Anglers and boat owners want to see what lies under them: fish, weed, snags, a fouled anchor. We need a tethered underwater camera drone that one person can carry to the bank, put in by hand and steer from a screen. It must run ahead and astern, turn on the spot, rise and dive, and hold a level picture. Sideways travel isn't needed.

Most of a session is spent drifting and looking, with short runs. The drone works in fresh water and in the sea, meets stones and sand, and dries in the sun. Dealers sell and service it, so one fitter with hand tools must be able to open it and change a motor or the battery. It is a middle-priced product.

We build fishing electronics, and assemble and test them by hand. The tooling budget doesn't stretch to separate left-hand and right-hand versions of a piece.

The reel and surface unit exist. Their 4.5 mm tether ends in an M12 x 1, A-coded plug with eight contacts of 2 A each. It stands 40 mm above its seat. While armed, the surface unit puts 12 V on one contact.

| Target | Value |
|---|---|
| Yearly volume | 5,000 |
| Space in the carrying case | 420 x 240 x 100 mm |
| Mass in air | 4.2 kg at most |
| Depth, sealing | 100 m (10 bar), IP68 |
| Pull at the end of the tether's plug, up and astern at 45° | 500 N |
| Running time, mixed use | 5 h |
| Electric power, everything running | 160 W |
| Charging time | 2 h |
| Speed ahead | 2 m/s |
| Heel at full power ahead | 10° at most |
| Light | 800 lm at least |
| Angle of view | 100° at least |
| Buoyancy | just afloat, adjustable for fresh and sea water |

The designer's answer:

**What 100 metres and a hard pull ask**

1. *Pressure governs the structure.* At 10 bar every square millimetre carries 1 N. A flat hull that fits the case has a lid of about 36,000 mm², so the lid carries 36 kN.
2. *The tether pulls on its socket.* At 45° the 500 N has a sideways part of 354 N. On a 40 mm plug that bends the seat with 354 x 0.04 = 14 N m.
3. *Energy follows from the session.* Nine 18650 cells give 10.8 V x 9 Ah = 97 Wh, which over 5 h allows a mean of 19 W. Full power of 160 W draws 15 A from a pack rated at 30 A.

**A dry box inside a wet skin**

4. *The outer shell floods.* A dry shell would put about 50 kN on a plastic deck of 192 x 260 mm and make every seam a seal. Instead two ASA halves with 2 mm walls give the shape and protect a smaller sealed hull. Rows of slots and vents let water in and air out.
5. *The hull is a flat box.* A round tube of 90 mm would need much less wall, but a vertical thruster's 60 mm tunnel would nearly cut it in two. The box is 189 mm wide, so boards and leads pass on both sides of the tunnel. The price is bending, which ribs and eight posts under the lid must carry.
6. *Weight lies low.* The cells lie side by side near the floor. The tub's floor is 4.8 mm thick, while the lid's skin is 2 mm. Two steel bars of 90 g each lie at the foot of the side plates, and rigid foam fills the nose corners, necks, tail and side plates. I estimate the centre of mass 4.7 mm under the centre of buoyancy, which rights the drone with up to 0.0047 x 3.72 x 9.81 = 0.17 N m.

**Three thrusters that may get wet**

7. *Two thrusters astern and one vertical.* The stern pair stands 115 mm apart and steers by unequal thrust. One propeller with a rudder can't turn on the spot. A second vertical thruster could trim out heel, but it means another motor, drive board and hull port.
8. *Direct drive.* The propeller is 57 mm across with a pitch of 80 mm. At 3,000 rpm, with a torque coefficient taken as 0.07, it needs 0.07 x 1,000 x 50² x 0.057⁵ = 0.105 N m. A 400 rpm/V motor gives 0.024 N m per ampere, so its rated 0.11 N m takes 4.6 A, and 8 A gives 0.19 N m. The speed needs 3,000/400 = 7.5 V before losses, so no reducer is needed.
9. *Flooded motors.* A shaft seal would wear and drag at 10 bar. An epoxy-coated stator, plastic bushes and potted leads leave only still seals. Ahead thrust bears on one bush flange, and a collar takes reverse thrust on the other.
10. *One hand of propeller, and struts that turn the water against it.* One mould serves all three thrusters, but the stern pair then rolls the drone with 2 x 0.11 = 0.22 N m, more than it can right. So the three struts in each duct, ahead of the propeller, are cambered and pitched by 14° to give the water an opposite swirl. I estimate that they return 0.10 N m a side, which leaves a heel of about 7° at rated torque.

**Closing the hull**

11. *Tub and lid are die-cast in aluminium A380.* Milling from solid would waste most of the block, 5,000 times a year. The lid's widest clear bay is 20 mm, so its 2 mm skin bears (20²/12)/(2²/6) = 50 MPa. A milled spigot on the lid props the tub's walls. The O-ring of 1.78 mm sits in a 1.4 mm groove, a squeeze of 21%. A380 contains copper and dislikes salt water, so the hull is e-coated and carries a zinc anode.
12. *The window is an arched polycarbonate cap.* It lies in the nose's barrel shape, where a flat pane would bend more. Steel sleeves carry the force of its screws. Behind it, an aluminium carrier leads the heat of four 320 lm LEDs into the hull. Their cups have a mirror coat.
13. *The socket screws into a boss.* Nine lid screws can't help if the thread tears, so the M12 thread is 8 mm long, with a nut below and a rib on each side that runs from tunnel to aft wall.

**Power, leads and stopping**

14. *Charging uses the tether socket*, which saves a second opening. Two pairs of 2 A contacts allow 4 A.
15. *Each motor has its own lead and drive board.* The lead comes with a potted M8 fitting that enters a plain port without turning, and a nut inside holds it. The vertical motor's lead lies in a channel on the lid. The socket's inner leads lie in loops, so the lid can be held 120 mm up while they are plugged in.
16. *The switches stay on only while the surface unit sends 12 V.* A pulled plug stops every drive.

**How the pieces are made**

- Shells, side panels, guard: moulded ASA, which bears sunlight. One panel, turned over, fits both sides.
- Liners, propellers, motor bracket, faceplate, window: moulded polycarbonate. The faceplate's cups are then coated with aluminium in vacuum, through a mask. Battery cover: moulded PC-ABS V0.
- Tub and lid: die-cast with draft, then milled at their seal faces.
- Motor bases, bells, cans and shafts: turned, 15,000 of each a year.
- Side floats, battery mat, pads and buffers: die-cut from sheet. The other floats: foamed in moulds.
- Circuit boards: FR4, with reflowed chips.
- Ballast and camera carrier: sawn from bar and profile.
- Bought: stators, magnets, bushes, pack, camera, video module, LEDs, sealed fittings, seals and screws.

**Order of assembly**

1. Build the rotors and motors. Screw the stern motors into their liners and fit their propellers.
2. Fit sensor, relief valve, lamps, camera and window to the tub.
3. Lay the nose floats, tub and stern thrusters in the lower shell, and nut all three motor leads into their ports.
4. Fit boards, battery, cover and main board. Wire up and close the lid.
5. Hang the vertical motor in its tunnel, fit its propeller, and test the hull by vacuum through the relief valve.
6. Add the tail and neck floats, anode, side panels and upper shell, then fifteen screws from below and the guard. Trim in a tank.

For service the order reverses. The hull lifts out with both stern thrusters.

**Check against the brief**

| Target | Verdict |
|---|---|
| 5,000 a year | Processes chosen for it; rate to be tested |
| Size | Met: 370 x 210 x 88 mm |
| Mass | Met: 3.5 kg nominal, 3.72 kg estimated with leads, plugs and floats |
| 100 m, IP68 | To be tested; sharp steps in the floor's ribs are the weak spots and must be ramped, and the window's creep has to be worked out |
| 500 N pull | To be tested; I estimate 50 to 80 MPa at the lid's hole, more if the pull is abeam, and the socket's own strength is unproven, so the stress in its thread must be worked out |
| 5 h | To be tested; lamps, camera and video take 11 W, which leaves 8 W for the drives, the controller and the regulators' losses |
| 160 W | Met by a limit: at rated torque 3 x 4.6 A x 10.8 V + 11 W = 160 W, which leaves nothing for the regulators' losses, and with every motor at its 8 A limit it could reach 270 W; so the controller measures the whole draw and throttles the drives together to hold the total at 160 W |
| 2 h charge | Missed: 9 Ah / 4 A = 2.25 h, even if the current never tapered; a converter in the hull, fed 24 V through the same contacts, must charge faster, once its heat and the cells' limit are worked out |
| 2 m/s | To be tested; the pitch gives 4 m/s, and half lost in slip leaves 2, if the thrust then beats the drag of body and tether, which is still to be calculated |
| Heel of 10° | To be tested; at rated torque it reaches 24° if the struts return only 0.075 N m, and they return less astern; with the vertical motor idle, 160 W allows each stern motor (160 - 11)/(2 x 10.8) = 6.9 A, or 0.165 N m, and a heel of about 10°, so the controller must hold each of the pair to 4.6 A or the struts must turn the water more |
| 800 lm | To be tested; at their 0.67 A, LEDs of 225 lm would give 4 x 225 x 0.67/0.7 = 860 lm, less what cups and window absorb; polycarbonate passes about 90%, so at most 774 lm would get out, and black cups would take about half of that, as only light within some 45° of an LED's axis clears their rims (sin² 45° = 0.5); with LEDs of 320 lm and a mirror coat, taken to return 85% of the other half, it is 4 x 320 x 0.67/0.7 x 0.9 x (0.5 + 0.5 x 0.85) = 1,020 lm, less what strikes the window's side walls; the test must also show how much glare the cups throw on the lens |
| 100° view | Missed across the picture: the lens has 120° in air, but behind a window that is nearly flat in plan, water narrows it to 2 x asin(sin 60°/1.33) = 81°; as 1.33 x sin 50° exceeds 1, only a dome centred on the lens cures this, its strength and focus to be worked out |
| Buoyancy | About 25 g afloat in fresh water by estimate; six belly threads take trim weights, about 100 g more for the sea; each drone to be trimmed; weights can't lift one that comes out over 25 g heavier than estimated, so its ballast bars must be made lighter |
| Hand-tool service | Met, but a motor or battery change means opening the sealed hull and testing it by vacuum again |
| No handed pieces | Met for panels, liners, propellers and floats |
| Level picture | Heel as above; pitch isn't shown: the same 0.17 N m resists the vertical thruster and the tether, whose levers about the centre of mass are needed first |
| Stones, sand, sun | Not shown: bushes and window need a wear test with sand, the polycarbonate a grade that bears sunlight, and the pack a sum of its heat while drying |
| Middle price | Not costed; to be done before release |

Between three spokes alone, a finger would reach the vertical propeller. So a ring and three short bars narrow the openings to 6 mm at both ends of the tunnel, and a disc in the guard covers the hub. For slots of 6 mm ISO 13857 asks for 10 mm to the blades, from the age of 14; they lie 11 mm in from the belly and over 30 mm from the deck. For younger children it asks for 20 mm, which the belly doesn't give, so slots of 4 mm at most, for which 2 mm is enough, must be drawn there; until then such children must be kept away while the drone is armed. Ring and bars close about a fifth of the water's way, and the thrust they cost has to be measured.

A finger still fits into both ends of each stern duct, so people must rely on the stop before they handle the drone. Bars spaced by ISO 13857 must keep fingers off the blades there too. As these blades end less than 3 mm inside the duct's mouth, the aft bars must stand behind it; their shape has to be worked out, and the speed they cost measured.

The model that follows doesn't have the stern ducts' bars, the belly's 4 mm slots, the ramps on the floor's ribs, the charging converter or the dome yet. All five must be made before its release.

design.py (build123d, millimetres) builds the pieces and their assembly, and ends with product, the parts list, where each made piece names the folder of its shop programs. Its other words: bodies: what moves as one, the first standing still; joins: how the copies of a body hold; joints: a tree, each at 0 in the pose drawn; cables: drawn only; order: each copy with the way it comes from, and how far; show: about six seconds of the product at work; yearly: how many are made in a year; spec: the ratings, loads, sizes and flows of such a product; drives: what moves each axis; balances: it walks, flies, swims or balances. Part 1 of 3:

FILE: design.py
"""Tethered underwater camera drone: a flooded clamshell round a dry hull, with two stern thrusters and one vertical one."""

import functools
import math

from build123d import *


# x runs to starboard, y forward from the duct exits; heights count from the seam between the shells.
SEAM = 44  # above the floor

# Shells
WALL, DRAFT, INSIDE_R = 2, 0.6, 1
DECK, TAPER = 25.2, 2.7  # deck height at the duct exits; deck and belly spread toward the nose at this angle
NOSE, NOSE_R, BOW_R = 360, 40.5, 470  # tip, barrel radius, bow in plan
BACK, BACK_DRAFT, SHOULDER_R = 98, 2, 20
SIDE_IN, SIDE_OUT, SIDE_WALL, SIDE_EDGE_R = 96, 105, 1.7, 1.2
SIDE_VENT_Y, SIDE_VENT_W = 298, 6  # floods and drains each side plate
SIDE_AFT, SIDE_FORE = (25, 30.5), (311, SEAM)  # centre and radius of each round end
RIM_LIP, RIM_WIDTH = 1.5, 4.2
TAIL_HALF, TAIL_END, TAIL_EDGE_R = 21.7, -10, 2.5
THRUSTER_X = 57.7
DUCT_R, DUCT_EXIT_R, DUCT_LENGTH, DUCT_LIP, DUCT_GROOVE_Y = 33.5, 29.5, 59, 2.2, 3.5
NECK_R, NECK_END, NECK_CONE, NECK_ROOT = 16.5, 61, 76, (22.3, 104)
NECK_KEY = (1.8, 4.5)  # width and length of the rib that clocks a liner
TIE_YS, TIE_R, TIE_HEIGHT, TIE_CORE_D = (27, 49), 3.6, 8, 3
TIE_WELL_R, TIE_SPIGOT_R, TIE_PILOT_D, TIE_PILOT_DEPTH = 2.3, 2.1, 1.75, 6.6  # the outer ties are screwed
SLOT_COUNT, SLOT_PITCH, SLOT_SIZE, SLOT_AT = 12, 3, (1.3, 3.8), (59.8, 104.4)
TUNNEL_Y, MOUTH_R, MOUTH_EDGE_R, SPOKE_W, SPOKE_ANGLES = 189, 27, 1.5, 7, (30, 150, 270)
SOCKET_Y, SOCKET_HOLE_D = 141, 19
SKIRT_DEPTH, SKIRT_WALL, SKIRT_DRAFT = 5.5, 1.7, 4  # from the deck down, round the grille and the socket
GROOVE_YS, GROOVE_X, GROOVE_SIZE, GROOVE_DEPTH = (128, 142, 287, 300), 73, (33, 7), 0.6
RECESS_X, RECESS_ANGLE, RECESS_SIZE, RECESS_DEPTH = 71, 20, (34, 12), 0.8
WINDOW_SIZE, WINDOW_CORNER_R, WINDOW_FLARE = (90, 58), 10, (12, 1)
SHELL_SCREWS = [(53, 349, 90), (91, 343, 0), (90, 215, 0), (91, 102.5, 0), (31, 104, 270)]  # x, y, and the way to the nearest wall
TAIL_SCREW_Y = -2.5
WELL_R, WELL_BOSS_R, WELL_FLOOR = 3.05, 4.6, 2  # boss and floor
SCREW_BOSS_R, SCREW_PILOT_D, SCREW_PILOT_DEPTH, BOSS_SPIGOT = 2.9, 2.3, 25, 1.5
DATUM_Y, SPIGOT_TRAVEL = SHELL_SCREWS[2][1], 0.6  # the two spigots amidships locate the shells; the others stand in slots that run fore and aft
RIB = 1.4
INSERT_X, INSERT_YS, INSERT_BOSS_R, INSERT_BOSS_HEIGHT = 74, (-6, 15, 44), 4, 4.8  # y from the tunnel
GUARD_R, GUARD_SPIGOT_R, GUARD_FLANGE, GUARD_SCREW_R = 41.5, 38.6, 1.2, 34.6  # spigot and flange
GUARD_SPOKE, GRILLE_PAD_R, GRILLE_PAD_GAP = 3.2, 17, 0.3
FINGER_RING, FINGER_BAR_W, FINGER_DISC_R, FINGER_SUNK = (19.2, 21.2), 2, 13.8, 0.4  # they leave slots of 6 at most, and lie a little under the skin
PANEL_WALL, PANEL_TONGUE = 1.5, 1.5
PLAY = 0.2  # between mouldings
GATE_RELIEF, GATE_POCKET_R = 0.6, 2.6  # room for what is left of a gate

# Hull, ribbed and propped for 10 bar from outside; its origin is on the tunnel's axis
HULL_GAP, HULL_WALL, HULL_FLOOR, HULL_SKIN, LID_PLATE = 0.4, 4.8, 4.8, 2.8, 2  # a heavy floor is its keel, and the lid is light
HULL_AFT, HULL_FORE, HULL_HALF, HULL_WAIST = -76, 136, 94.5, 85.5
HULL_PLAN = [(80, HULL_AFT), (HULL_HALF, -61.5), (HULL_HALF, 0), (HULL_WAIST, 9), (HULL_WAIST, 32), (HULL_HALF, 46), (HULL_HALF, 117), (61, HULL_FORE)]
HULL_CORNER_R, HULL_WAIST_R, HULL_EDGE_R = 11, 9, 4
CAST_OUT, CAST_IN, CAST_STOCK = 1, 1.25, 0.5  # drafts outside and inside, machining stock
LID_FLANGE, LID_HEIGHT, LID_STOCK, LID_FIELD_INSET = 3.5, 7, 0.8, 5.5
RIM_LAND, LID_SPIGOT, SPIGOT_PLAY = 4.5, 3.5, 0.1  # under water the walls lean on the lid's spigot
LID_WELL_R, LID_CHANNEL_HALF, LID_POST = 34, 17, 10
LID_RIB_W, LID_RIB_FORE, LID_RIB_AFT, LID_RIB_RUN_OUT = 2, 12, 5, 30  # depths count from the seal face
LID_SIDE_RIB = (2.6, 10)  # wider and less deep over the main board's tall plugs
LID_RIB_YS = (-61, -41, -21, -1, 19)
SOCKET_BOSS_R, SOCKET_CORE_D, SOCKET_RIB_X, SOCKET_RIB_W = 10, 9.6, 8, 3  # boss and ribs lead the tether's pull to the screws fore and aft of the socket
LUG_SPIGOT_R, LUG_SPIGOT_DRAFT = 2.6, 3  # stands through the bracket's arm, so that the screws at the tunnel's seal clamp metal on metal
EAR_R, EAR_HEIGHT = 4.4, 6
EARS = [(89.6, -71.1, 135), (88.9, 14.5, 180), (90.1, 123.3, 240), (70, 134.7, 240)]  # x, y, and the way to the wall
EAR_AFT_Y = HULL_AFT - 3.3
THROAT_R, THROAT_ZS, BORE_R, BORE_DRAFT, LUG_R, LUG_W = 27, (17, 12), 29.2, 1, 25.2, 7.6
SEAL_CORD, SEAL_GROOVE = 1.78, (2.5, 1.4)  # width and depth
RIB_W, RIB_DRAFT, RIB_PITCH, FLOOR_RIB_COUNT = 3, 2, 18.8, 17  # the floor's ribs stand at half the pitch of the lid's
RIB_TOP, RIB_AFT_Y, RIB_AFT_TOP, GUTTER = -27, 24, -23.5, (111, 116)  # the pack's mat lies on RIB_TOP
STOP_XS, STOP_TOP, STOP_LENGTH = (3.5 * RIB_PITCH, 4 * RIB_PITCH), -12, 7
POST_R, POST_Y = 3.2, 41
POSTS = [(30, LID_RIB_YS[1]), *[(k * RIB_PITCH, POST_Y) for k in (1, 2, 3)]]
HULL_BOSS_R, HULL_BOSS_TOP, CORED_DS, CORED_DEPTH = 3.3, -19, (2.9, 2.55), 7.5  # cored holes for DIN 7500 M3: mouth and foot
STATION_X, STATION_YS, STATION_Z, STATION_SCREW_X = 58, (-41, -1), -16, 16.5
PEDESTAL_R, HEAT_PAD = 7, (9.5, 1)
CHANNEL_W, CHANNEL_DEPTH, CHANNEL_ROOF = 9, 3, 3.6  # room under the floor for the belly inserts
PORT_FACE_Y, PORT_BACK_Y, PORT_PLAY, PORT_FACE_PLAY = HULL_AFT + 1.2, HULL_AFT + 6, 0.2, 0.6
SMALL_FITTING, LARGE_FITTING = (8, 13.8, 11, 13), (10, 16.4, 13, 16)  # thread, flange, hexagon and the nut's seat: penetrators; sensor and valve
LEAD_PORTS, SENSOR_PORT, VALVE_PORT = [(-THRUSTER_X, 0), (THRUSTER_X, 0), (9.5, 3)], (-9.5, 3), (0, -13.5)
ANODE_AT = (24, 10)  # above the seam, where a driver passes between tail and duct
ANODE, ANODE_THREAD, ANODE_BOSS = (16, 6), 5, (7, 10.5)  # diameter and thickness; boss: width and depth
FRONT_PAD_HALF, FRONT_CUT_HALF, FRONT_PAD_BOTTOM, FRONT_OPENING = 61.5, 63, -33, (20, 12)
WINDOW_SCREW_X, WINDOW_SCREW_ZS, WINDOW_BOSS = 57, (-20, 0, 20), (6, 12.5, 24.5)  # boss: width, depth, top
WINDOW_THREAD, CARRIER_SCREW_X = 7.5, 16.5

# Window and what stands behind it; depths count forward from the hull's front face
WINDOW_WALL, WINDOW_SUNK, WINDOW_FLANGE = 4.4, 0.3, (125, 68, 5.4)  # wall and flange
WINDOW_SLEEVE, WINDOW_PAD_D = (4.5, 3.2, 6), 8  # outside, bore and length; the sleeves take the screws' force past the plastic
WINDOW_CORD, WINDOW_GROOVE, WINDOW_SEAL_INSET = 2.62, (3.3, 1.95), 1.75  # a thick, soft cord follows the long sides, which have no screws
CARRIER_WALL, CARRIER_WEB_HALF, CARRIER_HALF, CARRIER_WING, CARRIER_HEIGHT, CARRIER_HOLE_D = 3, 24, 43, 10.4, 45, 11.8
LAMP_X, LAMP_Z, LED_D, CUP_D = 34, 10.3, 8, 17
LAMP_BOARD, LAMP_SCREWS, LAMP_LEAD_D = (18, 44, 1.6), [(0, -18.5), (0, 18.5)], 9.8  # a lamp's plug passes its hole
SLEEVE_SQUEEZE = 0.2
FACE_SIZE, FACE_BACK, FACE_WALL, FACE_FRONT = (85, 45), 14.6, 1.5, 22
FACE_BOX, FACE_SCREW = (41, 43), (16.5, 17.5)
CAMERA_BOARD, CAMERA_SCREW, CAMERA_BACK, LENS_D, LENS_FRONT = (25, 1.6), 10.5, 6.5, 14, 28.5  # board and screws

# Battery and boards
VOLTS, LAMP_AMPS = 10.8, 0.67
CELL_COUNT, CELL_PITCH, PACK_LENGTH, PACK_HEIGHT, PACK_Y = 9, 18.6, 67, 19, 81
PACK_BOARD = (60, 4.5, 15)  # the protection board, under the film on the pack's fore end
PACK_MAT, PACK_PAD, END_BUFFER, SIDE_BUFFER, PAD_SQUEEZE = (160, 69, 1), (20, 56, 2), (18, 12, 3), (50, 12, 6), 0.7
COVER_SIZE, COVER_WALL, COVER_RIB, COVER_RIB_PITCH, COVER_LEG_R, COVER_LEG = (112, 66), 1.8, 4, 3.6, 4.7, (2.5 * RIB_PITCH, 41)
MAIN_BOARD, MAIN_SCREW, MAIN_BOARD_Z = (110, 60, 1.6), (50, 25), 1.8
COMPASS_BOARD, COMPASS_Y, COMPASS_SCREW_X, COMPASS_PLUG = (40, 20, 1.6), -50, 15.5, (5.5, -5.5)  # far from the pack and the power leads
DRIVE_BOARD, DRIVE_PADS, MOTOR_PLUG = (41, 39, 1.6), 16, 17  # the motor's socket lies this far fore of its middle, the supply's pads as far aft; height of the plug
MAIN_PLUGS = {"battery": (-55, 12), "port drive": (-55, -11), "starboard drive": (55, 11), "vertical drive": (55, -11), "port lamp": (-LAMP_X, 30), "starboard lamp": (LAMP_X, 30), "leak": (4.7, 30),
              "video": (-1.5 * RIB_PITCH, -30), "tether": (0, -30), "compass": (1.5 * RIB_PITCH, -30)}  # these three look out between the posts
DESICCANT_AT, PROBE_AT = (-10, 5), (RIB_PITCH / 4, 122)  # on the port wall; at the floor's lowest place

# Thrusters; z runs from the motor's mounting face toward the dome
MOUNT_Y, MOUNT_Z = 49, 26  # mounting face of the stern motors and of the vertical one
MOTOR_D, MOTOR_SCREW_R, MOTOR_SCREW_ANGLES, LEAD_ANGLE, LEAD_W = 28, 10, (90, 210, 330), 270, 5  # screws and lead
BASE_FLANGE, BASE_SHOULDER, BASE_TUBE, BASE_RECESS = 5, (11.5, 8.5), (10, 22.5), (10.5, 2)  # diameter and end of each
SHAFT_D, BUSH_D, BUSH_LENGTH, BUSH_FLANGE = 4, 5.5, 6, (9.5, 0.75)
SHAFT_PLAY, END_FLOAT, PRESS = 0.04, 0.1, 0.04
BUSH_PRESS, BUSH_BORE = 0.08, 4.12  # as sold; in its seat the bore closes to 4.03, which leaves 0.07 round the journal
STATOR_D, STATOR_STACK, STATOR_TEETH, AIR_GAP = 22, 12, 9, 0.3
CAN_BORE, CAN_LIP_D, CAN_START, CAN_END, CAN_DRAIN_D, CAN_DRAIN_Z = 25, 24.2, 5.6, 27.5, 2.5, 23  # a wall of 1.5 carries the magnet's flux
BELL_NOSE_D, BELL_START, BELL_COLLAR, BELL_SPIGOT_D, BELL_END = 9, 24, 28.3, 25, 33
COLLAR_D, COLLAR_LENGTH, SHAFT_FLAT, SHAFT_FLAT_LENGTH = 8, 5, 1.65, 3
HUB_R, HUB_WALL, HUB_START, HUB_TOP, HUB_CROWN_R, HUB_KNUCKLE_R = 15, 2.3, 28.5, 56, 21, 7.5
HUB_DRAFT, HUB_SCREW_R, HUB_SEAT, HUB_RECESS_D = 1.2, 9.4, 48, 5.8
BLADE_R, BLADE_PITCH, BLADE_TRAIL, BLADE_EDGE, BLADE_ANGLES = 28.5, 80, 46, 0.9, (0, 120, 240)
BLADE_ROWS = [(13, 27, -55, 2.6), (21.5, -3, -48, 2.2), (30.5, -19, -45, 1.6)]  # radius, leading and trailing angle, thickness
PROPELLER_ANGLES = (312, 81, 20)  # port, starboard, vertical
LINER_AFT, LINER_FORE = (29.7, 30.9), (28.8, 31.5)  # bore and outside
LINER_FLARE_R, LINER_HUB_R, LINER_PLATE, LINER_SPIGOT = 30.4, 15.2, 3, 5
LINER_WAY_R = SMALL_FITTING[1] / 2 + PLAY  # the motor's penetrator passes the plate here
STRUT_CHORD, STRUT_ANGLE, STRUT_NOSE, STRUT_EDGE, STRUT_CAMBER = 26, 14, 2.4, 0.9, 1.2  # it meets the water at 4 degrees and leaves at 24
PILOT_R, PILOT_DEPTH = MOTOR_D / 2 + 0.05, 3  # the cup that centres a motor
BRACKET_ARM, BRACKET_EYE_R, BRACKET_BORE_R, VERTICAL_LEAD_ANGLE = 2, 4.7, 5.4, 295
BRACKET_EDGE_R, BRACKET_RECESS_R = 1.5, 3.1  # its hub is a round-edged cap with sunk screws

# Floats and ballast; the shells cage the tail, neck and nose floats, which have no glue and come out for service
TAIL_FLOAT, TAIL_NOTCH_Y = (7, 100), 82  # from and to; where the slot for the vertical motor's lead begins
TAIL_STOP_X, TAIL_STOP = 16, (5, 6)  # length and depth of the ribs ahead of the tail float
NOSE_FLOAT = [(63.4, 325), (95.4, 307), (95.4, 336.5), (84.8, 336.5), (84.8, NOSE), (59.2, NOSE), (59.2, 343), (50.6, 343), (52.6, 333.6), (63.4, 333.6)]  # between hull, window and screw wells
NECK_FLOAT, FLOAT_GAP, FLOAT_PLAY, FLOAT_DRAFT, FLOAT_SHEET = (67.5, 100), 0.3, 0.1, 1.5, 5
NECK_STOP_YS, NECK_STOP_RS, NOTCH_DRAFT = (97, 101.5), (15.5, 20.3), 4  # the rib that stops and clocks a neck float: its ends, its tip and root, and the draft of its notch
BALLAST, BALLAST_Y = (150, 15), 236  # length and height of each bar, which is as thick as the sheet; its middle

UP = (Align.CENTER, Align.CENTER, Align.MIN)
DOWN = (Align.CENTER, Align.CENTER, Align.MAX)


def tan(angle):
    return math.tan(math.radians(angle))


def polar(radius, angle):
    return radius * math.cos(math.radians(angle)), radius * math.sin(math.radians(angle))


def both_sides(places):
    return [(side * x, *rest) for x, *rest in places for side in (-1, 1)]


def corners(x, y):
    return both_sides([(x, -y), (x, y)])


def deck_height(y):
    return DECK + y * tan(TAPER)


def sloped(height, y=0.0, way=1):
    """A plane parallel to the deck (way 1) or to the belly (-1), facing up."""
    return Plane((0, y, height), x_dir=(1, 0, 0), z_dir=(0, -way * tan(TAPER), 1))


HULL_DEPTH = deck_height(TUNNEL_Y) - WALL - HULL_GAP
RIM_HEIGHT = HULL_DEPTH - LID_HEIGHT
DECK_PLANE = sloped(deck_height(TUNNEL_Y), TUNNEL_Y)
RIM_PLANE, FLOOR_PLANE = sloped(RIM_HEIGHT), sloped(-HULL_DEPTH, way=-1)
NOSE_CENTRE = NOSE - NOSE_R
FRONT_Y = TUNNEL_Y + HULL_FORE
SCREW_WELLS = [(side * x, y, 90 + side * (way - 90)) for x, y, way in SHELL_SCREWS for side in (-1, 1)] + [(0, TAIL_SCREW_Y, 270)]
LID_EARS = [(side * x, y, 90 + side * (way - 90)) for x, y, way in EARS for side in (-1, 1)] + [(0, EAR_AFT_Y, 90)]
INNER_TIES = both_sides([((TAIL_HALF + THRUSTER_X - DUCT_R) / 2, y) for y in TIE_YS])
OUTER_TIES = both_sides([((THRUSTER_X + DUCT_R + SIDE_IN) / 2, y) for y in TIE_YS])
TIES = INNER_TIES + OUTER_TIES
SCREW_SEAT = BOSS_SPIGOT + WELL_FLOOR
INSERTS = both_sides([(INSERT_X, TUNNEL_Y + y) for y in INSERT_YS])
LUGS = [polar(LUG_R, angle) for angle in SPOKE_ANGLES]
GUARD_SCREWS = [polar(GUARD_SCREW_R, angle) for angle in SPOKE_ANGLES]
STATIONS = both_sides([(STATION_X, y) for y in STATION_YS])
STATION_SCREWS = [(x + side * STATION_SCREW_X, y) for x, y in STATIONS for side in (-1, 1)]
COVER_SCREWS = [(x, PACK_Y + y) for x, y in corners(*COVER_LEG)]
WINDOW_SCREWS = both_sides([(WINDOW_SCREW_X, z) for z in WINDOW_SCREW_ZS])
COMPASS_SCREWS = both_sides([(COMPASS_SCREW_X, COMPASS_Y)])
PORTS = {**dict.fromkeys(LEAD_PORTS, SMALL_FITTING), **dict.fromkeys((SENSOR_PORT, VALVE_PORT), LARGE_FITTING)}
MOTOR_SCREWS = [polar(MOTOR_SCREW_R, angle) for angle in MOTOR_SCREW_ANGLES]
VERTICAL_SPIN = -VERTICAL_LEAD_ANGLE - LEAD_ANGLE
PACK_Z = RIB_TOP + PACK_MAT[2]
PACK_TOP = PACK_Z + PACK_HEIGHT
BAY_HALF = PACK_LENGTH / 2 + 0.8 * END_BUFFER[2]
COVER_Z = PACK_TOP + PACK_PAD[2] - PAD_SQUEEZE
PANEL_TONGUE_X = SIDE_OUT - RIM_LIP - SEAM * tan(DRAFT) - 0.05
PANEL_INSIDE = SIDE_OUT - 0.3 - PANEL_WALL
PANEL_GATE_Z = SIDE_FORE[1] - WALL - PLAY / 2 - GATE_RELIEF
PANEL_FLOOR = RIM_WIDTH + PLAY + 1.5 * PANEL_WALL + 0.2  # from the side plate's edge to the flat of the panel's floor
COLLAR_FACE = BASE_RECESS[1] - BUSH_FLANGE[1] - END_FLOAT
THRUST_FACE = BASE_TUBE[1] + BUSH_FLANGE[1] + END_FLOAT
SHAFT_START, SHAFT_FLAT_Z = COLLAR_FACE - COLLAR_LENGTH - 0.5, COLLAR_FACE - COLLAR_LENGTH / 2


def outline(points, plane=Plane.XZ):
    """A closed polygon; on the default plane it is a half section (radius, z) for revolving."""
    with BuildSketch(plane) as sketch:
        with BuildLine():
            Polyline(*points, close=True)
        make_face()
    return sketch.sketch


def cone(x, y, z0, r0, z1, r1):
    """An upright, drafted pin or boss."""
    with BuildPart() as pin:
        with Locations((x, y, min(z0, z1))):
            Cone(*((r0, r1) if z0 < z1 else (r1, r0)), abs(z1 - z0), align=UP)
    return pin.part


def drafted(x, y, z0, radius, z1, draft=DRAFT):
    """A pin that has this radius at z0 and widens toward z1."""
    return cone(x, y, z0, radius, z1, radius + abs(z1 - z0) * tan(draft))


def slotted(x, y, z0, radius, z1, travel):
    """A drafted pin that is longer fore and aft by this travel."""
    if not travel:
        return drafted(x, y, z0, radius, z1)
    with BuildPart() as pin:
        with BuildSketch(Plane.XY.offset(z1)):
            with Locations((x, y)):
                SlotCenterToCenter(travel, 2 * (radius + abs(z1 - z0) * tan(DRAFT)), rotation=90)
        extrude(amount=z0 - z1, taper=DRAFT)
    return pin.part


def rib(start, end, width, tip, root, draft=DRAFT):
    """An upright rib between two points, as wide as given at its tip."""
    run, grow = Vector(end) - Vector(start), 2 * abs(root - tip) * tan(draft)
    with BuildPart() as part:
        with BuildSketch(Plane.XY.offset(root)):
            with Locations(Vector(start) + run / 2):
                RectangleRounded(run.length + grow, width + grow, (0.7 * min(width, 2) + grow) / 2, rotation=math.degrees(math.atan2(run.Y, run.X)))
        extrude(amount=tip - root, taper=draft)
    return part.part


def leaning(x0, lean0, x1, lean1, depth=0.0):
    """The slab between two planes that stand near x0 and x1 and lean toward +x by these angles."""
    high = SEAM + 6
    with BuildPart() as slab:
        extrude(outline([(x0 - depth * tan(lean0), -depth), (x1 - depth * tan(lean1), -depth), (x1 + high * tan(lean1), high), (x0 + high * tan(lean0), high)]), amount=NOSE + 40, both=True)
    return slab.part


def round_ended(aft, fore, inset=0.0, plane=Plane.YZ):
    """The outline round two circles, each given by centre and radius."""
    (y0, r0), (y1, r1) = (aft[0], aft[1] - inset), (fore[0], fore[1] - inset)
    rise = (r1 - r0) / (y1 - y0)
    top = [(y - r * rise, r * math.sqrt(1 - rise**2)) for y, r in ((y0, r0), (y1, r1))]
    bottom = [(y, -z) for y, z in top]
    with BuildSketch(plane) as sketch:
        with BuildLine():
            Line(*top)
            ThreePointArc(top[1], (y1 + r1, 0), bottom[1])
            Line(*bottom)
            ThreePointArc(bottom[0], (y0 - r0, 0), top[0])
        make_face()
    return sketch.sketch


def side_slab(inset, x0, x1):
    with BuildPart() as slab:
        extrude(round_ended(SIDE_AFT, SIDE_FORE, inset, Plane.YZ.offset(x0)), amount=x1 - x0, dir=(1, 0, 0))
    return slab.part


def about_thruster(points):
    """A ring about the starboard thruster's axis, from its half section (radius, y)."""
    with BuildPart() as ring:
        revolve(outline([(THRUSTER_X - r, y) for r, y in points], Plane.XY), axis=Axis((THRUSTER_X, 0, 0), (0, 1, 0)), revolution_arc=360)
    return ring.part


def pair(shape):
    """A starboard feature and its port twin."""
    return [shape, shape.mirror(Plane.YZ)]


@functools.cache
def body_form(inset, lean=DRAFT):
    """Half of the body, this far under the skin: sloping deck, bowed barrel nose, round shoulder."""
    with BuildPart() as body:
        with BuildSketch(DECK_PLANE.offset(-inset)):
            with Locations((0, NOSE - TUNNEL_Y + (NOSE - TUNNEL_Y) * tan(TAPER) ** 2 / 2 - deck_height(NOSE) * tan(TAPER) - BOW_R)):
                Circle(BOW_R - inset)
        extrude(amount=-2 * SEAM)
        fillet(body.edges().filter_by(GeomType.CIRCLE).sort_by(Axis.Z)[-1], NOSE_R - inset)
        split(bisect_by=Plane((0, BACK + inset, 0), z_dir=(0, 1, -tan(BACK_DRAFT))))
        fillet(body.edges().filter_by(Axis.X).sort_by(Axis.Z)[-1], SHOULDER_R - inset)
        half = SIDE_IN + SIDE_WALL / 2 * (inset < WALL)
        add(leaning(-half, lean, half, -lean), mode=Mode.INTERSECT)
    return body.part


@functools.cache
def body_room():
    """The hollow of the body, rounded where deck, nose and shoulder meet the side walls."""
    with BuildPart() as room:
        add(body_form(WALL))
        fillet([edge for edge in room.edges() if abs((edge @ 0.5).X) > SIDE_IN - 1 and (edge @ 0.5).Z > 0.1], INSIDE_R)
    return room.part


@functools.cache
def tail_form(inset):
    """Half of the tail, this far under the skin; its top lies in the deck."""
    lean = math.sin(math.radians(TAPER))
    radius = lambda y: deck_height(y) * math.cos(math.radians(TAPER))
    centre, root = (TAIL_END + radius(0)) / (1 - lean), BACK + SHOULDER_R + 8
    with BuildPart() as tail:
        extrude(round_ended((centre, radius(centre)), (root + 10, radius(root + 10)), inset), amount=TAIL_HALF + 1, both=True)
        add(leaning(inset - TAIL_HALF, DRAFT, TAIL_HALF - inset, -DRAFT, 4), mode=Mode.INTERSECT)
        split(bisect_by=Plane((0, root, 0), z_dir=(0, -1, 0)))
        fillet([edge for edge in tail.edges() if abs(edge.center().X) > 1 and edge.center().Z > -1 and edge.center().Y < root - 1 and edge.length > 10], max(TAIL_EDGE_R - inset, 0.8))
        split(bisect_by=Plane.XY)
    return tail.part


def window_section(inset, depth):
    """The window's outline this far behind the nose's tip."""
    width, height = (size - 2 * inset + 2 * (depth - 2) * tan(flare) for size, flare in zip(WINDOW_SIZE, WINDOW_FLARE))
    return width, height, WINDOW_CORNER_R - inset


def window_prism(inset, back):
    """The flared prism of the window, from this y out through the nose."""
    with BuildPart() as prism:
        for y in (back, NOSE + 2):
            with BuildSketch(Plane.XZ.offset(-y)):
                RectangleRounded(*window_section(inset, NOSE - y))
        loft(ruled=True)
    return prism.part


def nose_recess():
    """The shallow grip beside the window, with ramps all round."""
    swing = math.degrees(math.asin(RECESS_X / BOW_R))
    place = Pos(0, NOSE - BOW_R, 0) * Rot(0, 0, -swing) * Pos(0, BOW_R - NOSE_R, -0.5) * Rot(RECESS_ANGLE - 90, 0, 0)
    with BuildPart() as recess:
        for height in (-2.2, 0.8):
            with BuildSketch(Plane(place).offset(NOSE_R + height)):
                RectangleRounded(RECESS_SIZE[0] + 3 * (height + 1), RECESS_SIZE[1] + 4.4 * (height + 0.4), 4 + 1.2 * height)
        loft(ruled=True)
        add(body_form(RECESS_DEPTH), mode=Mode.SUBTRACT)
    return recess.part


def spoked_mouth(plane, shrink=0.0):
    """The three openings between the spokes."""
    with BuildSketch(plane) as mouth:
        Circle(MOUTH_R - shrink)
        for angle in SPOKE_ANGLES:
            Rectangle(2 * MOUTH_R, SPOKE_W + 2 * shrink, rotation=angle, align=(Align.MIN, Align.CENTER), mode=Mode.SUBTRACT)
        fillet(mouth.vertices(), 1)
    return mouth.sketch


def mouth_edges(part, plane):
    """Where the three openings meet the skin."""
    return [edge for edge in part.edges().filter_by(plane) if abs(plane.to_local_coords(edge.center()).Z) < 0.01 and (edge @ 0.5 - plane.origin).length < MOUTH_R + 1]


def duct_bore():
    return about_thruster([(0, -1), (DUCT_EXIT_R, -1), (DUCT_EXIT_R, DUCT_LIP - 0.3), (LINER_AFT[1] + 0.1, DUCT_LIP), (LINER_FORE[1] + 0.1, DUCT_LENGTH - 5), (LINER_FORE[1] + 0.1, DUCT_LENGTH + 1), (0, DUCT_LENGTH + 1)])


def neck_form(inset):
    end = NECK_END - 0.5 * inset
    return about_thruster([(0, end + 1), (NECK_R - inset, end), (NECK_R - inset, NECK_CONE + inset / 10), (NECK_ROOT[0] - inset, NECK_ROOT[1] + inset / 10), (0, NECK_ROOT[1] + inset / 10)])


def side_channel():
    """The groove in the rim that takes a side panel's tongue; it is rounded where the rim meets the inner wall."""
    with BuildPart() as channel:
        add(side_slab(WALL, SIDE_IN, SIDE_OUT) & leaning(SIDE_IN + SIDE_WALL, DRAFT, SIDE_OUT - RIM_LIP, -DRAFT))
        fillet([edge for edge in channel.faces().sort_by(Axis.X)[0].edges() if (edge @ 0.5).Z > 0.1], INSIDE_R)
    return channel.part


def side_opening():
    return side_slab(RIM_WIDTH, SIDE_OUT - 4, SIDE_OUT + 1)


def side_vent():
    """A slot through the inner wall of a side plate, from the seam up to the deck."""
    y, half, top = SIDE_VENT_Y, SIDE_VENT_W / 2, deck_height(SIDE_VENT_Y) - WALL - 0.5
    with BuildPart() as slot:
        extrude(outline([(y - half, -1), (y + half, -1), (y + half - 1, top), (y - half + 1, top)], Plane.YZ.offset(SIDE_IN - 1)), amount=SIDE_WALL + 2, dir=(1, 0, 0))
    return slot.part


@functools.cache
def shell_half():
    """What both shells share; the seam lies on z = 0."""
    with BuildPart() as side:
        add(side_slab(0, SIDE_IN - 1, SIDE_OUT + 1))
        add(leaning(SIDE_IN, DRAFT, SIDE_OUT, -DRAFT, 4), mode=Mode.INTERSECT)
        fillet([edge for edge in side.edges() if edge.center().Z > -1 and edge.length > 20], SIDE_EDGE_R)
    duct = about_thruster([(DUCT_EXIT_R - 0.5, 0.7), (DUCT_EXIT_R + 0.8, 0), (DUCT_R - 1.2, 0.2), (DUCT_R - 0.4, 0.7), (DUCT_R, 1.6), (DUCT_R, DUCT_GROOVE_Y - 0.5), (DUCT_R - 0.35, DUCT_GROOVE_Y), (DUCT_R, DUCT_GROOVE_Y + 0.5),
                           (DUCT_R, DUCT_LENGTH - 1.2), (DUCT_R - 0.7, DUCT_LENGTH - 0.2), (DUCT_EXIT_R - 0.5, DUCT_LENGTH + 0.3)])
    with BuildPart() as shell:
        add([body_form(0), tail_form(0), *pair(side.part), *pair(duct), *pair(neck_form(0))])
        # Webs and bosses tie each duct to the tail and to its side plate
        add([rib((x, TIE_YS[0]), (x, TIE_YS[1]), 2 * TIE_R + 0.6, WALL, -1) for x, y in TIES if y == TIE_YS[0]])
        add([drafted(x, y, TIE_HEIGHT, TIE_R, -1) for x, y in TIES])
        add([rib((x - 4.4, y), (x + 4.4, y), 3.6, TIE_HEIGHT - 0.3, -1) for x, y in TIES])
        split(bisect_by=Plane.XY)
        for room in (body_room(), tail_form(WALL), duct_bore(), neck_form(WALL), side_channel(), side_opening(), side_vent()):
            add(pair(room) if room.center().X > 1 else room, mode=Mode.SUBTRACT)
        add([drafted(x, y, TIE_HEIGHT - WALL, TIE_CORE_D / 2, -1) for x, y in INNER_TIES], mode=Mode.SUBTRACT)
        add([rib((x, NECK_END + 0.6), (x, NECK_END + NECK_KEY[1]), NECK_KEY[0], NECK_R - 2 * WALL, NECK_R - WALL / 2) for x in (-THRUSTER_X, THRUSTER_X)])
        # Stops for the neck floats and the tail float
        add([rib((x, NECK_STOP_YS[0]), (x, NECK_STOP_YS[1]), RIB, *NECK_STOP_RS) for x in (-THRUSTER_X, THRUSTER_X)])
        stop, (length, depth) = TAIL_FLOAT[1] - FLOAT_GAP, TAIL_STOP
        add([rib((x, stop), (x, stop + length), RIB - 0.3, deck_height(stop) - WALL - depth, deck_height(stop) - WALL / 2) for x in (-TAIL_STOP_X, TAIL_STOP_X)])
        add([window_prism(0, NOSE - 22), *pair(nose_recess())], mode=Mode.SUBTRACT)
        # Flood slots in the shoulder
        with BuildSketch(Plane.XY.offset(deck_height(BACK))):
            with Locations(*both_sides([SLOT_AT])), GridLocations(SLOT_PITCH, 0, SLOT_COUNT, 1):
                SlotOverall(SLOT_SIZE[1] + 0.2, SLOT_SIZE[0] + 0.2, rotation=90)
        extrude(amount=-12, taper=1, mode=Mode.SUBTRACT)
    return shell.part


def under_skin(shapes, x):
    """Bosses and ribs, ended in the middle of the wall."""
    return shapes[0].fuse(*shapes[1:]) & (tail_form(WALL / 2) if x == 0 else body_form(WALL / 2))


def boss_feet(radius):
    """Rounds the roots of the two tall bosses amidships."""
    x, y, _ = SHELL_SCREWS[2]
    with BuildPart() as foot:
        with BuildSketch(DECK_PLANE.offset(-WALL)):
            with Locations((x, y - TUNNEL_Y)):
                Circle(radius + 2 * INSIDE_R)
        extrude(amount=WALL / 2)
        add(drafted(x, y, 0, radius, deck_height(y) - 0.75 * WALL))
        fillet(foot.edges().filter_by(GeomType.ELLIPSE), INSIDE_R)
    return pair(foot.part)


def hull_pads():
    """Low pads that bear on the hull."""
    with BuildPart() as pads:
        with BuildSketch(DECK_PLANE.offset(-WALL / 2)):
            with Locations(*both_sides([(STATION_X - 13, -52), (STATION_X, PACK_Y + 25)])):
                SlotOverall(20, 2 * RIB)
        extrude(amount=-WALL / 2 - HULL_GAP, taper=10)
    return pads.part


def skirt(radius):
    """Carries an opening's wall on under the deck; z = 0 is the skin."""
    lean = (SKIRT_DEPTH - WALL) * tan(SKIRT_DRAFT)
    with BuildPart() as ring:
        revolve(outline([(radius, 0.1 - WALL), (radius + SKIRT_WALL, 0.1 - WALL), (radius + SKIRT_WALL - lean, -SKIRT_DEPTH), (radius + lean, -SKIRT_DEPTH)]), axis=Axis.Z)
    return ring.part


def grille_skirt():
    """Open at the bracket's arms and at the motor's lead."""
    with BuildPart() as ring:
        add(skirt(MOUTH_R))
        for angle in (*SPOKE_ANGLES, VERTICAL_LEAD_ANGLE - 5):
            add(rib((0, 0), polar(2 * MOUTH_R, angle), 2 * BRACKET_EYE_R + 1.6, 0, -SKIRT_DEPTH - 1, SKIRT_DRAFT), mode=Mode.SUBTRACT)
    return ring.part


def finger_bars(widest):
    """A ring and three short bars between the spokes, which keep fingers off the blades; z = 0 is the skin, and the ring is widest this far under it."""
    (inner, outer), lean = FINGER_RING, 0.15
    with BuildPart() as bars:
        revolve(outline([(inner, -FINGER_SUNK), (outer, -FINGER_SUNK), (outer + lean, -widest), (outer, -GUARD_SPOKE), (inner, -GUARD_SPOKE), (inner - lean, -widest)]), axis=Axis.Z)
        add([rib(polar((inner + outer) / 2, angle + 60), polar(MOUTH_R + 1.2, angle + 60), FINGER_BAR_W, -FINGER_SUNK, -GUARD_SPOKE, 3) for angle in SPOKE_ANGLES])
    return bars.part


def make_upper_shell():
    with BuildPart() as shell:
        add([shell_half(), hull_pads(), *boss_feet(SCREW_BOSS_R)])
        for x, y, way in SCREW_WELLS:
            add(under_skin([drafted(x, y, 0, SCREW_BOSS_R, SEAM), rib((x, y), Vector(x, y) + Vector(polar(9, way)), RIB - 0.3, 0.5, SEAM)], x))
        add([drafted(x, y, -BOSS_SPIGOT, SCREW_BOSS_R - 0.1, 0) for x, y, _ in SCREW_WELLS])
        for x, y, _ in SCREW_WELLS:
            skin = min(hit.Z for hit, _ in (tail_form(0) if x == 0 else body_form(0)).find_intersection_points(Axis((x, y, 1), (0, 0, 1))) if hit.Z > 1)
            add(cone(x, y, -BOSS_SPIGOT - 1, SCREW_PILOT_D / 2 + 0.06, min(skin - 2.5 * WALL, SCREW_PILOT_DEPTH), SCREW_PILOT_D / 2 - 0.2), mode=Mode.SUBTRACT)
        add([drafted(x, y, -BOSS_SPIGOT, TIE_SPIGOT_R - 0.1, 0) for x, y in OUTER_TIES])
        add([drafted(x, y, TIE_PILOT_DEPTH, TIE_PILOT_D / 2 - 0.05, -BOSS_SPIGOT - 1) for x, y in OUTER_TIES], mode=Mode.SUBTRACT)
        # Grille, socket hole and grip grooves
        extrude(spoked_mouth(DECK_PLANE.offset(0.1), -0.4), amount=-WALL - 0.3, taper=15, mode=Mode.SUBTRACT)
        fillet(mouth_edges(shell, DECK_PLANE), MOUTH_EDGE_R)
        # Under a finger the spokes come down on the motor's bracket
        with BuildSketch(DECK_PLANE.offset(-WALL / 2)):
            with PolarLocations(GRILLE_PAD_R, len(SPOKE_ANGLES), SPOKE_ANGLES[0]):
                SlotOverall(9, 1.5 * RIB)
        extrude(amount=LID_FLANGE + BRACKET_ARM + GRILLE_PAD_GAP - LID_HEIGHT - HULL_GAP - WALL / 2, taper=5)
        with Locations(DECK_PLANE.location * Pos(0, SOCKET_Y - TUNNEL_Y, 0.1)):
            Cone(SOCKET_HOLE_D / 2 - 0.1, SOCKET_HOLE_D / 2 + 0.3, WALL + 0.3, align=DOWN, mode=Mode.SUBTRACT)
        add(finger_bars(WALL).moved(DECK_PLANE.location))
        add([grille_skirt().moved(DECK_PLANE.location), skirt(SOCKET_HOLE_D / 2).moved(DECK_PLANE.location * Pos(0, SOCKET_Y - TUNNEL_Y))])
        with BuildSketch(DECK_PLANE):
            with Locations(*both_sides([(GROOVE_X, y - TUNNEL_Y) for y in GROOVE_YS])):
                RectangleRounded(*GROOVE_SIZE, 3)
        extrude(amount=-GROOVE_DEPTH, taper=75, mode=Mode.SUBTRACT)
    return shell.part


def screw_wells(radius=WELL_R):
    return [drafted(x, y, SCREW_SEAT, radius, SEAM) for x, y, _ in SCREW_WELLS]


def tie_wells(radius=TIE_WELL_R):
    return [drafted(x, y, SCREW_SEAT, radius, TIE_HEIGHT + 1) for x, y in OUTER_TIES]


def insert_seat(y):
    """The belly's height at an insert, which lies just under it."""
    return deck_height(y) - 0.15


def make_lower_shell():
    """Lies belly up."""
    with BuildPart() as shell:
        add([shell_half(), hull_pads(), *boss_feet(WELL_BOSS_R)])
        for x, y, way in SCREW_WELLS:
            add(under_skin([drafted(x, y, 0, WELL_BOSS_R, SEAM), rib((x, y), Vector(x, y) + Vector(polar(9, way)), 5 if way % 180 else 7.6, 0, SEAM)], x))
        add(screw_wells() + tie_wells(), mode=Mode.SUBTRACT)
        # Sockets for the upper shell's spigots, and the screws' holes
        for places, spigot, hole in ((SCREW_WELLS, SCREW_BOSS_R, 1.6), (OUTER_TIES, TIE_SPIGOT_R, 1.2)):
            pins = [slotted(x, y, top, radius, -1, SPIGOT_TRAVEL * (y != DATUM_Y)) for x, y, *_ in places for top, radius in ((BOSS_SPIGOT, spigot + 0.05), (SCREW_SEAT + 0.5, hole))]
            add(pins, mode=Mode.SUBTRACT)
        # A pocket in each duct clears the liner's gate
        bore = LINER_FORE[1] + 0.1
        add([drafted(x, MOUNT_Y - LINER_PARTING, bore + GATE_RELIEF, GATE_POCKET_R, bore - 1, 20) for x in (-THRUSTER_X, THRUSTER_X)], mode=Mode.SUBTRACT)
        # Stops behind the hull
        for x, in both_sides([(THRUSTER_X + 21,)]):
            add(under_skin([rib((x, BACK), (x, TUNNEL_Y + HULL_AFT + 0.1), RIB - 0.3, 8, SEAM, 0.8)], x))
        add([drafted(x, y, deck_height(y) - INSERT_BOSS_HEIGHT, INSERT_BOSS_R, deck_height(y) - WALL / 2) for x, y in INSERTS])
        with Locations(*[(x, y, deck_height(y)) for x, y in INSERTS]):
            Cylinder(2, 3 * INSERT_BOSS_HEIGHT, mode=Mode.SUBTRACT)
        # Ledge for the guard, which clamps it to the hull
        with Locations(DECK_PLANE.offset(-WALL / 2).location):
            Cone(GUARD_R + 1, GUARD_R + 2, WALL / 2 + HULL_GAP, align=DOWN)
        with Locations(DECK_PLANE.offset(-GUARD_FLANGE).location):
            Cone(GUARD_R + 0.05, GUARD_R + 0.25, 2 * GUARD_FLANGE, align=UP, mode=Mode.SUBTRACT)
            Cone(GUARD_SPIGOT_R - 0.05, GUARD_SPIGOT_R + 0.25, 4 * GUARD_FLANGE, mode=Mode.SUBTRACT)
    return shell.part


def guard_screw_seat(x, y):
    """Top of a guard screw in the lower shell's frame; it stands upright in the sloping belly."""
    return Pos(x, TUNNEL_Y + y, deck_height(TUNNEL_Y + y) - 0.2)


def countersink():
    """For an ISO 7046 M3 head."""
    with BuildPart() as sink:
        revolve(outline([(0, 1), (2.95, 1), (2.8, -0.35), (1.7, -1.45), (1.6, -4), (0, -4)]), axis=Axis.Z)
    return sink.part


def make_guard():
    """Its outer face lies on z = 0."""
    thick = WALL + HULL_GAP
    with BuildPart() as guard:
        Cone(GUARD_R - 0.1, GUARD_R - 0.15, GUARD_FLANGE, align=DOWN)
        Cone(GUARD_SPIGOT_R - 0.25, GUARD_SPIGOT_R - 0.1, thick, align=DOWN)
        # The spokes are deeper than the plate, and reach into the tunnel
        Cone(BORE_R, BORE_R + 0.3, GUARD_SPOKE, align=DOWN)
        extrude(spoked_mouth(Plane.XY.offset(0.1), -0.4), amount=-GUARD_SPOKE - 0.2, taper=11, mode=Mode.SUBTRACT)
        fillet(mouth_edges(guard, Plane.XY), MOUTH_EDGE_R)
        # The disc covers the propeller's hub
        add(finger_bars(GUARD_SPOKE))
        with Locations((0, 0, -FINGER_SUNK)):
            Cone(FINGER_DISC_R + 0.15, FINGER_DISC_R, GUARD_SPOKE - FINGER_SUNK, align=DOWN)
        add([countersink().moved(DECK_PLANE.location.inverse() * guard_screw_seat(x, y)) for x, y in GUARD_SCREWS], mode=Mode.SUBTRACT)
    return guard.part


def make_side_panel():
    """A shallow tray with a faint ridge; its tongue lies in the rims of both shells."""
    foot = SIDE_IN + SIDE_WALL + SEAM * tan(DRAFT) + 0.05
    tongue = PANEL_TONGUE_X
    with BuildPart() as panel:
        extrude(round_ended(SIDE_AFT, SIDE_FORE, RIM_WIDTH + PLAY, Plane.YZ.offset(tongue)), amount=SIDE_OUT - tongue + 1, dir=(1, 0, 0), taper=2)
        extrude(round_ended(SIDE_AFT, SIDE_FORE, RIM_WIDTH + PLAY, Plane.YZ.offset(tongue)), amount=tongue - foot, dir=(-1, 0, 0), taper=2)
        # A break in the tongue lets air out at the top and water at the foot
        with BuildSketch(Plane.YZ.offset(tongue)):
            add(round_ended(SIDE_AFT, SIDE_FORE, WALL + PLAY / 2, Plane.XY))
            with Locations((SIDE_VENT_Y, 0)):
                Rectangle(2 * SIDE_VENT_W, 2 * SEAM, mode=Mode.SUBTRACT)
        extrude(amount=-PANEL_TONGUE)
        # A flat on the tongue's crown sinks the gate
        split(bisect_by=Plane.XY.offset(PANEL_GATE_Z), keep=Keep.BOTTOM)
        extrude(round_ended(SIDE_AFT, SIDE_FORE, RIM_WIDTH + PLAY + PANEL_WALL, Plane.YZ.offset(foot)), amount=PANEL_INSIDE - foot, dir=(1, 0, 0), taper=2, mode=Mode.SUBTRACT)
        fillet(panel.edges().filter_by_position(Axis.X, PANEL_INSIDE - 0.01, PANEL_INSIDE + 0.01), PANEL_WALL / 2)
        for way in (-1, 1):
            split(bisect_by=Plane((SIDE_OUT, 0, 0), z_dir=(-1, 0, way * tan(DRAFT))))
    return panel.part


def ballast_seat():
    """Along the panel's lower rim, in the side plate's own plane."""
    (y0, r0), (y1, r1) = SIDE_AFT, SIDE_FORE
    slope = math.degrees(math.asin((r1 - r0) / (y1 - y0)))
    return Pos(y0, 0) * Rot(0, 0, -slope) * Pos(BALLAST_Y - y0, PANEL_FLOOR - r0)


def make_side_float():
    """Notched at its foot for the ballast."""
    with BuildPart() as sheet:
        with BuildSketch():
            add(round_ended(SIDE_AFT, SIDE_FORE, PANEL_FLOOR, Plane.XY))
            with Locations(ballast_seat()):
                RectangleRounded(BALLAST[0] + 4 * FLOAT_GAP, 2 * (BALLAST[1] + FLOAT_GAP), 1, mode=Mode.SUBTRACT)
        extrude(amount=FLOAT_SHEET)
    return sheet.part


def make_ballast():
    with BuildPart() as bar:
        Box(*BALLAST, FLOAT_SHEET, align=(Align.CENTER, Align.MIN, Align.MIN))
    return bar.part


def make_nose_float():
    """Fills a corner of the nose, where air would stand; turned over, it fills the other."""
    with BuildPart() as half:
        with BuildSketch() as plan:
            add(outline(NOSE_FLOAT, Plane.XY))
            fillet(plan.vertices(), 3)
        extrude(amount=SEAM, taper=FLOAT_DRAFT)
        add(body_form(WALL + FLOAT_PLAY), mode=Mode.INTERSECT)
        # Room for the hull's ears
        add([drafted(x, TUNNEL_Y + y - 1, RIM_HEIGHT + y * tan(TAPER) - EAR_HEIGHT - 1.5, EAR_R + 1, SEAM, FLOAT_DRAFT) for x, y, _ in EARS[2:]], mode=Mode.SUBTRACT)
        mirror(about=Plane.XY)
    return half.part


def neck_notch():
    """Takes the upper shell's stop."""
    aft, fore = NECK_FLOAT
    return rib((0, FLOAT_GAP - NECK_STOP_RS[0]), (0, -2 * NECK_R), RIB + 2 * FLOAT_GAP, NECK_STOP_YS[0] - FLOAT_GAP - aft, fore - aft + 1, NOTCH_DRAFT)


def make_neck_float():
    """Fills a neck, astride the motor's lead, and lifts straight off it; z runs forward from its small end."""
    aft, fore = NECK_FLOAT
    small, flare = NECK_R - WALL - FLOAT_PLAY, (NECK_ROOT[0] - NECK_R) / (NECK_ROOT[1] - NECK_CONE)
    with BuildPart() as plug:
        revolve(outline([(0, 0), (small - 0.3, 0), (small, NECK_CONE - aft), (small + flare * (fore - NECK_CONE), fore - aft), (0, fore - aft)]), axis=Axis.Z)
        add([rib((0, -LEAD_W / 2), (0, 2 * NECK_R), LEAD_W, fore - aft + 1, -1, FLOAT_DRAFT), neck_notch()], mode=Mode.SUBTRACT)
    return plug.part

def make_tail_float():
    """Fills the tail, and brings the centre of buoyancy over the centre of mass; lifted out, it leaves the tail free for the vacuum hose."""
    half = TAIL_HALF - WALL - 0.2
    with BuildPart() as block:
        for way in (-1, 1):
            with BuildSketch():
                with Locations((0, sum(TAIL_FLOAT) / 2)):
                    RectangleRounded(2 * half, TAIL_FLOAT[1] - TAIL_FLOAT[0], 3)
            extrude(amount=way * SEAM, taper=FLOAT_DRAFT)
        split(bisect_by=sloped(DECK - WALL - 0.5), keep=Keep.BOTTOM)
        split(bisect_by=sloped(WALL + FLOAT_PLAY - DECK, way=-1))
        chamfer([edge for edge in block.edges() if abs(edge.center().Z) > DECK - 2 * WALL], 1.8)
        x = LEAD_PORTS[2][0]
        add([rib((x, TAIL_NOTCH_Y), (x, BACK + 10), LEAD_W, 0, way * SEAM, FLOAT_DRAFT) for way in (-1, 1)], mode=Mode.SUBTRACT)
    return block.part


# Hull


def hull_outline(inset, plane):
    """The hull's plan at its rim."""
    with BuildSketch(plane) as plan:
        with BuildLine():
            Polyline(*HULL_PLAN, *[(-x, y) for x, y in reversed(HULL_PLAN)], close=True)
        make_face()
        fillet([v for v in plan.vertices() if abs(abs(v.X) - HULL_WAIST) < 0.01], HULL_WAIST_R)
        fillet([v for v in plan.vertices() if any((Vector(abs(v.X), v.Y) - Vector(p)).length < 0.01 for p in HULL_PLAN)], HULL_CORNER_R)
        if inset:
            offset(amount=-inset)
    return plan.sketch


def ears(plane, grow=0.0):
    with BuildSketch(plane) as sketch:
        for x, y, way in LID_EARS:
            with Locations(Vector(x, y) + Vector(polar(0.7, way))):
                SlotCenterToCenter(1.4, 2 * (EAR_R + grow), rotation=way)
    return sketch.sketch


def lugs(plane):
    with BuildSketch(plane) as sketch:
        for angle in SPOKE_ANGLES:
            with Locations(polar(LUG_R + 1.5, angle)):
                SlotCenterToCenter(3, LUG_W, rotation=angle)
    return sketch.sketch


def insert_channels(grow):
    """The two troughs under the floor; grown by a plate's thickness they are its inside."""
    with BuildPart() as troughs:
        with BuildSketch(FLOOR_PLANE.offset(-1)):
            with Locations(*both_sides([(INSERT_X, (INSERT_YS[0] + INSERT_YS[-1]) / 2)])):
                SlotCenterToCenter(INSERT_YS[-1] - INSERT_YS[0], CHANNEL_W + 2.5 + 3 * grow, rotation=90)
        extrude(amount=CHANNEL_DEPTH + 1 + grow, taper=20)
    return troughs.part


HULL_TOP, HULL_BOTTOM = 34, -SEAM


def hull_prism(inset, draft):
    with BuildPart() as prism:
        extrude(hull_outline(inset - (HULL_TOP - RIM_HEIGHT - 2) * tan(draft), Plane.XY.offset(HULL_TOP)), amount=HULL_TOP - HULL_BOTTOM, dir=(0, 0, -1), taper=draft)
    return prism.part


def cored_hole(x, y, mouth, way):
    """For a thread-forming screw; it runs from this height up (1) or down (-1)."""
    top, foot = (d / 2 for d in CORED_DS)
    return cone(x, y, mouth - way, top + (top - foot) / CORED_DEPTH, mouth + way * CORED_DEPTH, foot)


def tunnel():
    """A throat under the seal, and below it the bore round the propeller."""
    upper, lower = THROAT_ZS
    with BuildPart() as bore:
        revolve(outline([(0, HULL_TOP), (THROAT_R - (HULL_TOP - upper) * tan(BORE_DRAFT), HULL_TOP), (THROAT_R, upper), (BORE_R, lower), (BORE_R + (lower - HULL_BOTTOM) * tan(BORE_DRAFT), HULL_BOTTOM), (0, HULL_BOTTOM)]), axis=Axis.Z)
    return bore.part


def post_top(stock=0.0):
    return RIM_PLANE.offset(stock - LID_POST)


def floor_ribs():
    """They all run fore and aft, so that a leak runs down between them to a gutter, which crosses them where the floor bends least."""
    aft, fore, ribs = PACK_Y - BAY_HALF, PACK_Y + BAY_HALF, []
    for k in range(FLOOR_RIB_COUNT):
        x = (k - FLOOR_RIB_COUNT // 2) * RIB_PITCH / 2
        stretches = [(RIB_AFT_Y, aft + 0.6, RIB_AFT_TOP), (POST_Y, GUTTER[0], RIB_TOP), (GUTTER[1], HULL_FORE, RIB_TOP)]
        ribs += [rib((x, start), (x, end), RIB_W, top, HULL_BOTTOM, RIB_DRAFT) for start, end, top in stretches]
    # Stops for the pack's buffers
    return ribs + [rib((x, start), (x, end), RIB_W, STOP_TOP, HULL_BOTTOM, RIB_DRAFT) for x, in both_sides(zip(STOP_XS)) for start, end in ((aft - STOP_LENGTH, aft), (fore, HULL_FORE))]


@functools.cache
def tub_room():
    """The dry room in the tub as cast, between its ribs, posts and bosses."""
    with BuildPart() as room:
        add(hull_prism(HULL_WALL, CAST_IN))
        split(bisect_by=FLOOR_PLANE.offset(HULL_FLOOR))
        fillet(room.faces().sort_by(Axis.Z)[0].edges(), 1.5)
        inside = [drafted(0, 0, HULL_TOP + 1, THROAT_R + RIM_LAND, HULL_BOTTOM, CAST_OUT), *floor_ribs()]
        inside += [post for x, y in POSTS for post in pair(drafted(x, y, HULL_TOP, POST_R - 0.3, HULL_BOTTOM, CAST_OUT).split(post_top(CAST_STOCK), Keep.BOTTOM))]
        inside += [rib((side * 2 * RIB_PITCH, POST_Y), (side * 3 * RIB_PITCH, POST_Y), RIB_W + 1, HULL_BOSS_TOP - 1, HULL_BOTTOM, RIB_DRAFT) for side in (-1, 1)]
        inside += [drafted(x, y, top, HULL_BOSS_R, HULL_BOTTOM, RIB_DRAFT) for places, top in ((STATION_SCREWS + COMPASS_SCREWS, STATION_Z), (COVER_SCREWS + GUARD_SCREWS, HULL_BOSS_TOP)) for x, y in places]
        inside += [drafted(x, y, STATION_Z - HEAT_PAD[1], PEDESTAL_R, HULL_BOTTOM, 5) for x, y in STATIONS]
        width, depth, top = WINDOW_BOSS
        inside += [rib((x, HULL_FORE - depth), (x, HULL_FORE), width, top, HULL_BOTTOM, CAST_OUT) for x in (-WINDOW_SCREW_X, WINDOW_SCREW_X)]
        inside += [rib((x, HULL_AFT), (x, PORT_BACK_Y + 0.2), seat - 2, z + seat / 2 - 1, HULL_BOTTOM, CAST_IN) for (x, z), (*_, seat) in PORTS.items()]
        (x, z), (width, depth) = ANODE_AT, ANODE_BOSS
        inside += [rib((x, HULL_AFT), (x, HULL_AFT + depth), width, z + width / 2, HULL_BOTTOM, CAST_IN)]
        add([*inside, insert_channels(CHANNEL_ROOF)], mode=Mode.SUBTRACT)
        add([cored_hole(x, y, top, -1) for places, top in ((STATION_SCREWS + COMPASS_SCREWS, STATION_Z), (COVER_SCREWS, HULL_BOSS_TOP)) for x, y in places])
    return room.part


@functools.cache
def tub_casting():
    """The tub as it leaves the die, with stock on its rim, posts and front face."""
    top = RIM_PLANE.offset(CAST_STOCK)
    with BuildPart() as tub:
        add(hull_prism(0, CAST_OUT))
        split(bisect_by=FLOOR_PLANE)
        fillet(tub.faces().sort_by(Axis.Z)[0].edges(), HULL_EDGE_R)
        with BuildSketch(Plane.XY.offset(HULL_TOP)):
            with Locations((0, HULL_FORE + 1.2)):
                RectangleRounded(2 * FRONT_PAD_HALF + 1, 5.5, 1, align=(Align.CENTER, Align.MAX))
        extrude(amount=FRONT_PAD_BOTTOM - HULL_TOP, taper=0.75)
        split(bisect_by=top, keep=Keep.BOTTOM)
        add(tunnel(), mode=Mode.SUBTRACT)
        for tabs in (ears(top), lugs(top)):
            extrude(tabs, amount=-EAR_HEIGHT - CAST_STOCK, taper=5)
        add([tub_room(), insert_channels(0)], mode=Mode.SUBTRACT)
        # The water reaches up under each board's pedestal
        add([drafted(x, y, STATION_Z - HEAT_PAD[1] - HULL_SKIN, PEDESTAL_R - HULL_SKIN, HULL_BOTTOM, 5) for x, y in STATIONS], mode=Mode.SUBTRACT)
        add([cored_hole(x, y, -HULL_DEPTH - y * tan(TAPER), 1) for x, y in GUARD_SCREWS], mode=Mode.SUBTRACT)
    return tub.part


def seal_lines(plane=Plane.XY):
    """Centre lines of the lid's two seals."""
    return hull_outline(RIM_LAND / 2, plane).face().outer_wire(), Wire.make_circle(THROAT_R + RIM_LAND / 2, plane)


def facing(y, way):
    """A plane across the hull at this y that looks forward (1) or aft (-1); on it x is x, and y is z when it looks aft, -z when forward."""
    return Plane((0, y, 0), x_dir=(1, 0, 0), z_dir=(0, way, 0))


def blind_hole(diameter, depth, core, drilled):
    """A tapped hole with the drill's run-out and point below it."""
    with BuildPart() as hole:
        revolve(outline([(0, 1), (diameter / 2, 1), (diameter / 2, -depth), (core / 2, -depth), (core / 2, -drilled), (0, -drilled - core / 2 / tan(70))]), axis=Axis.Z)
    return hole.part
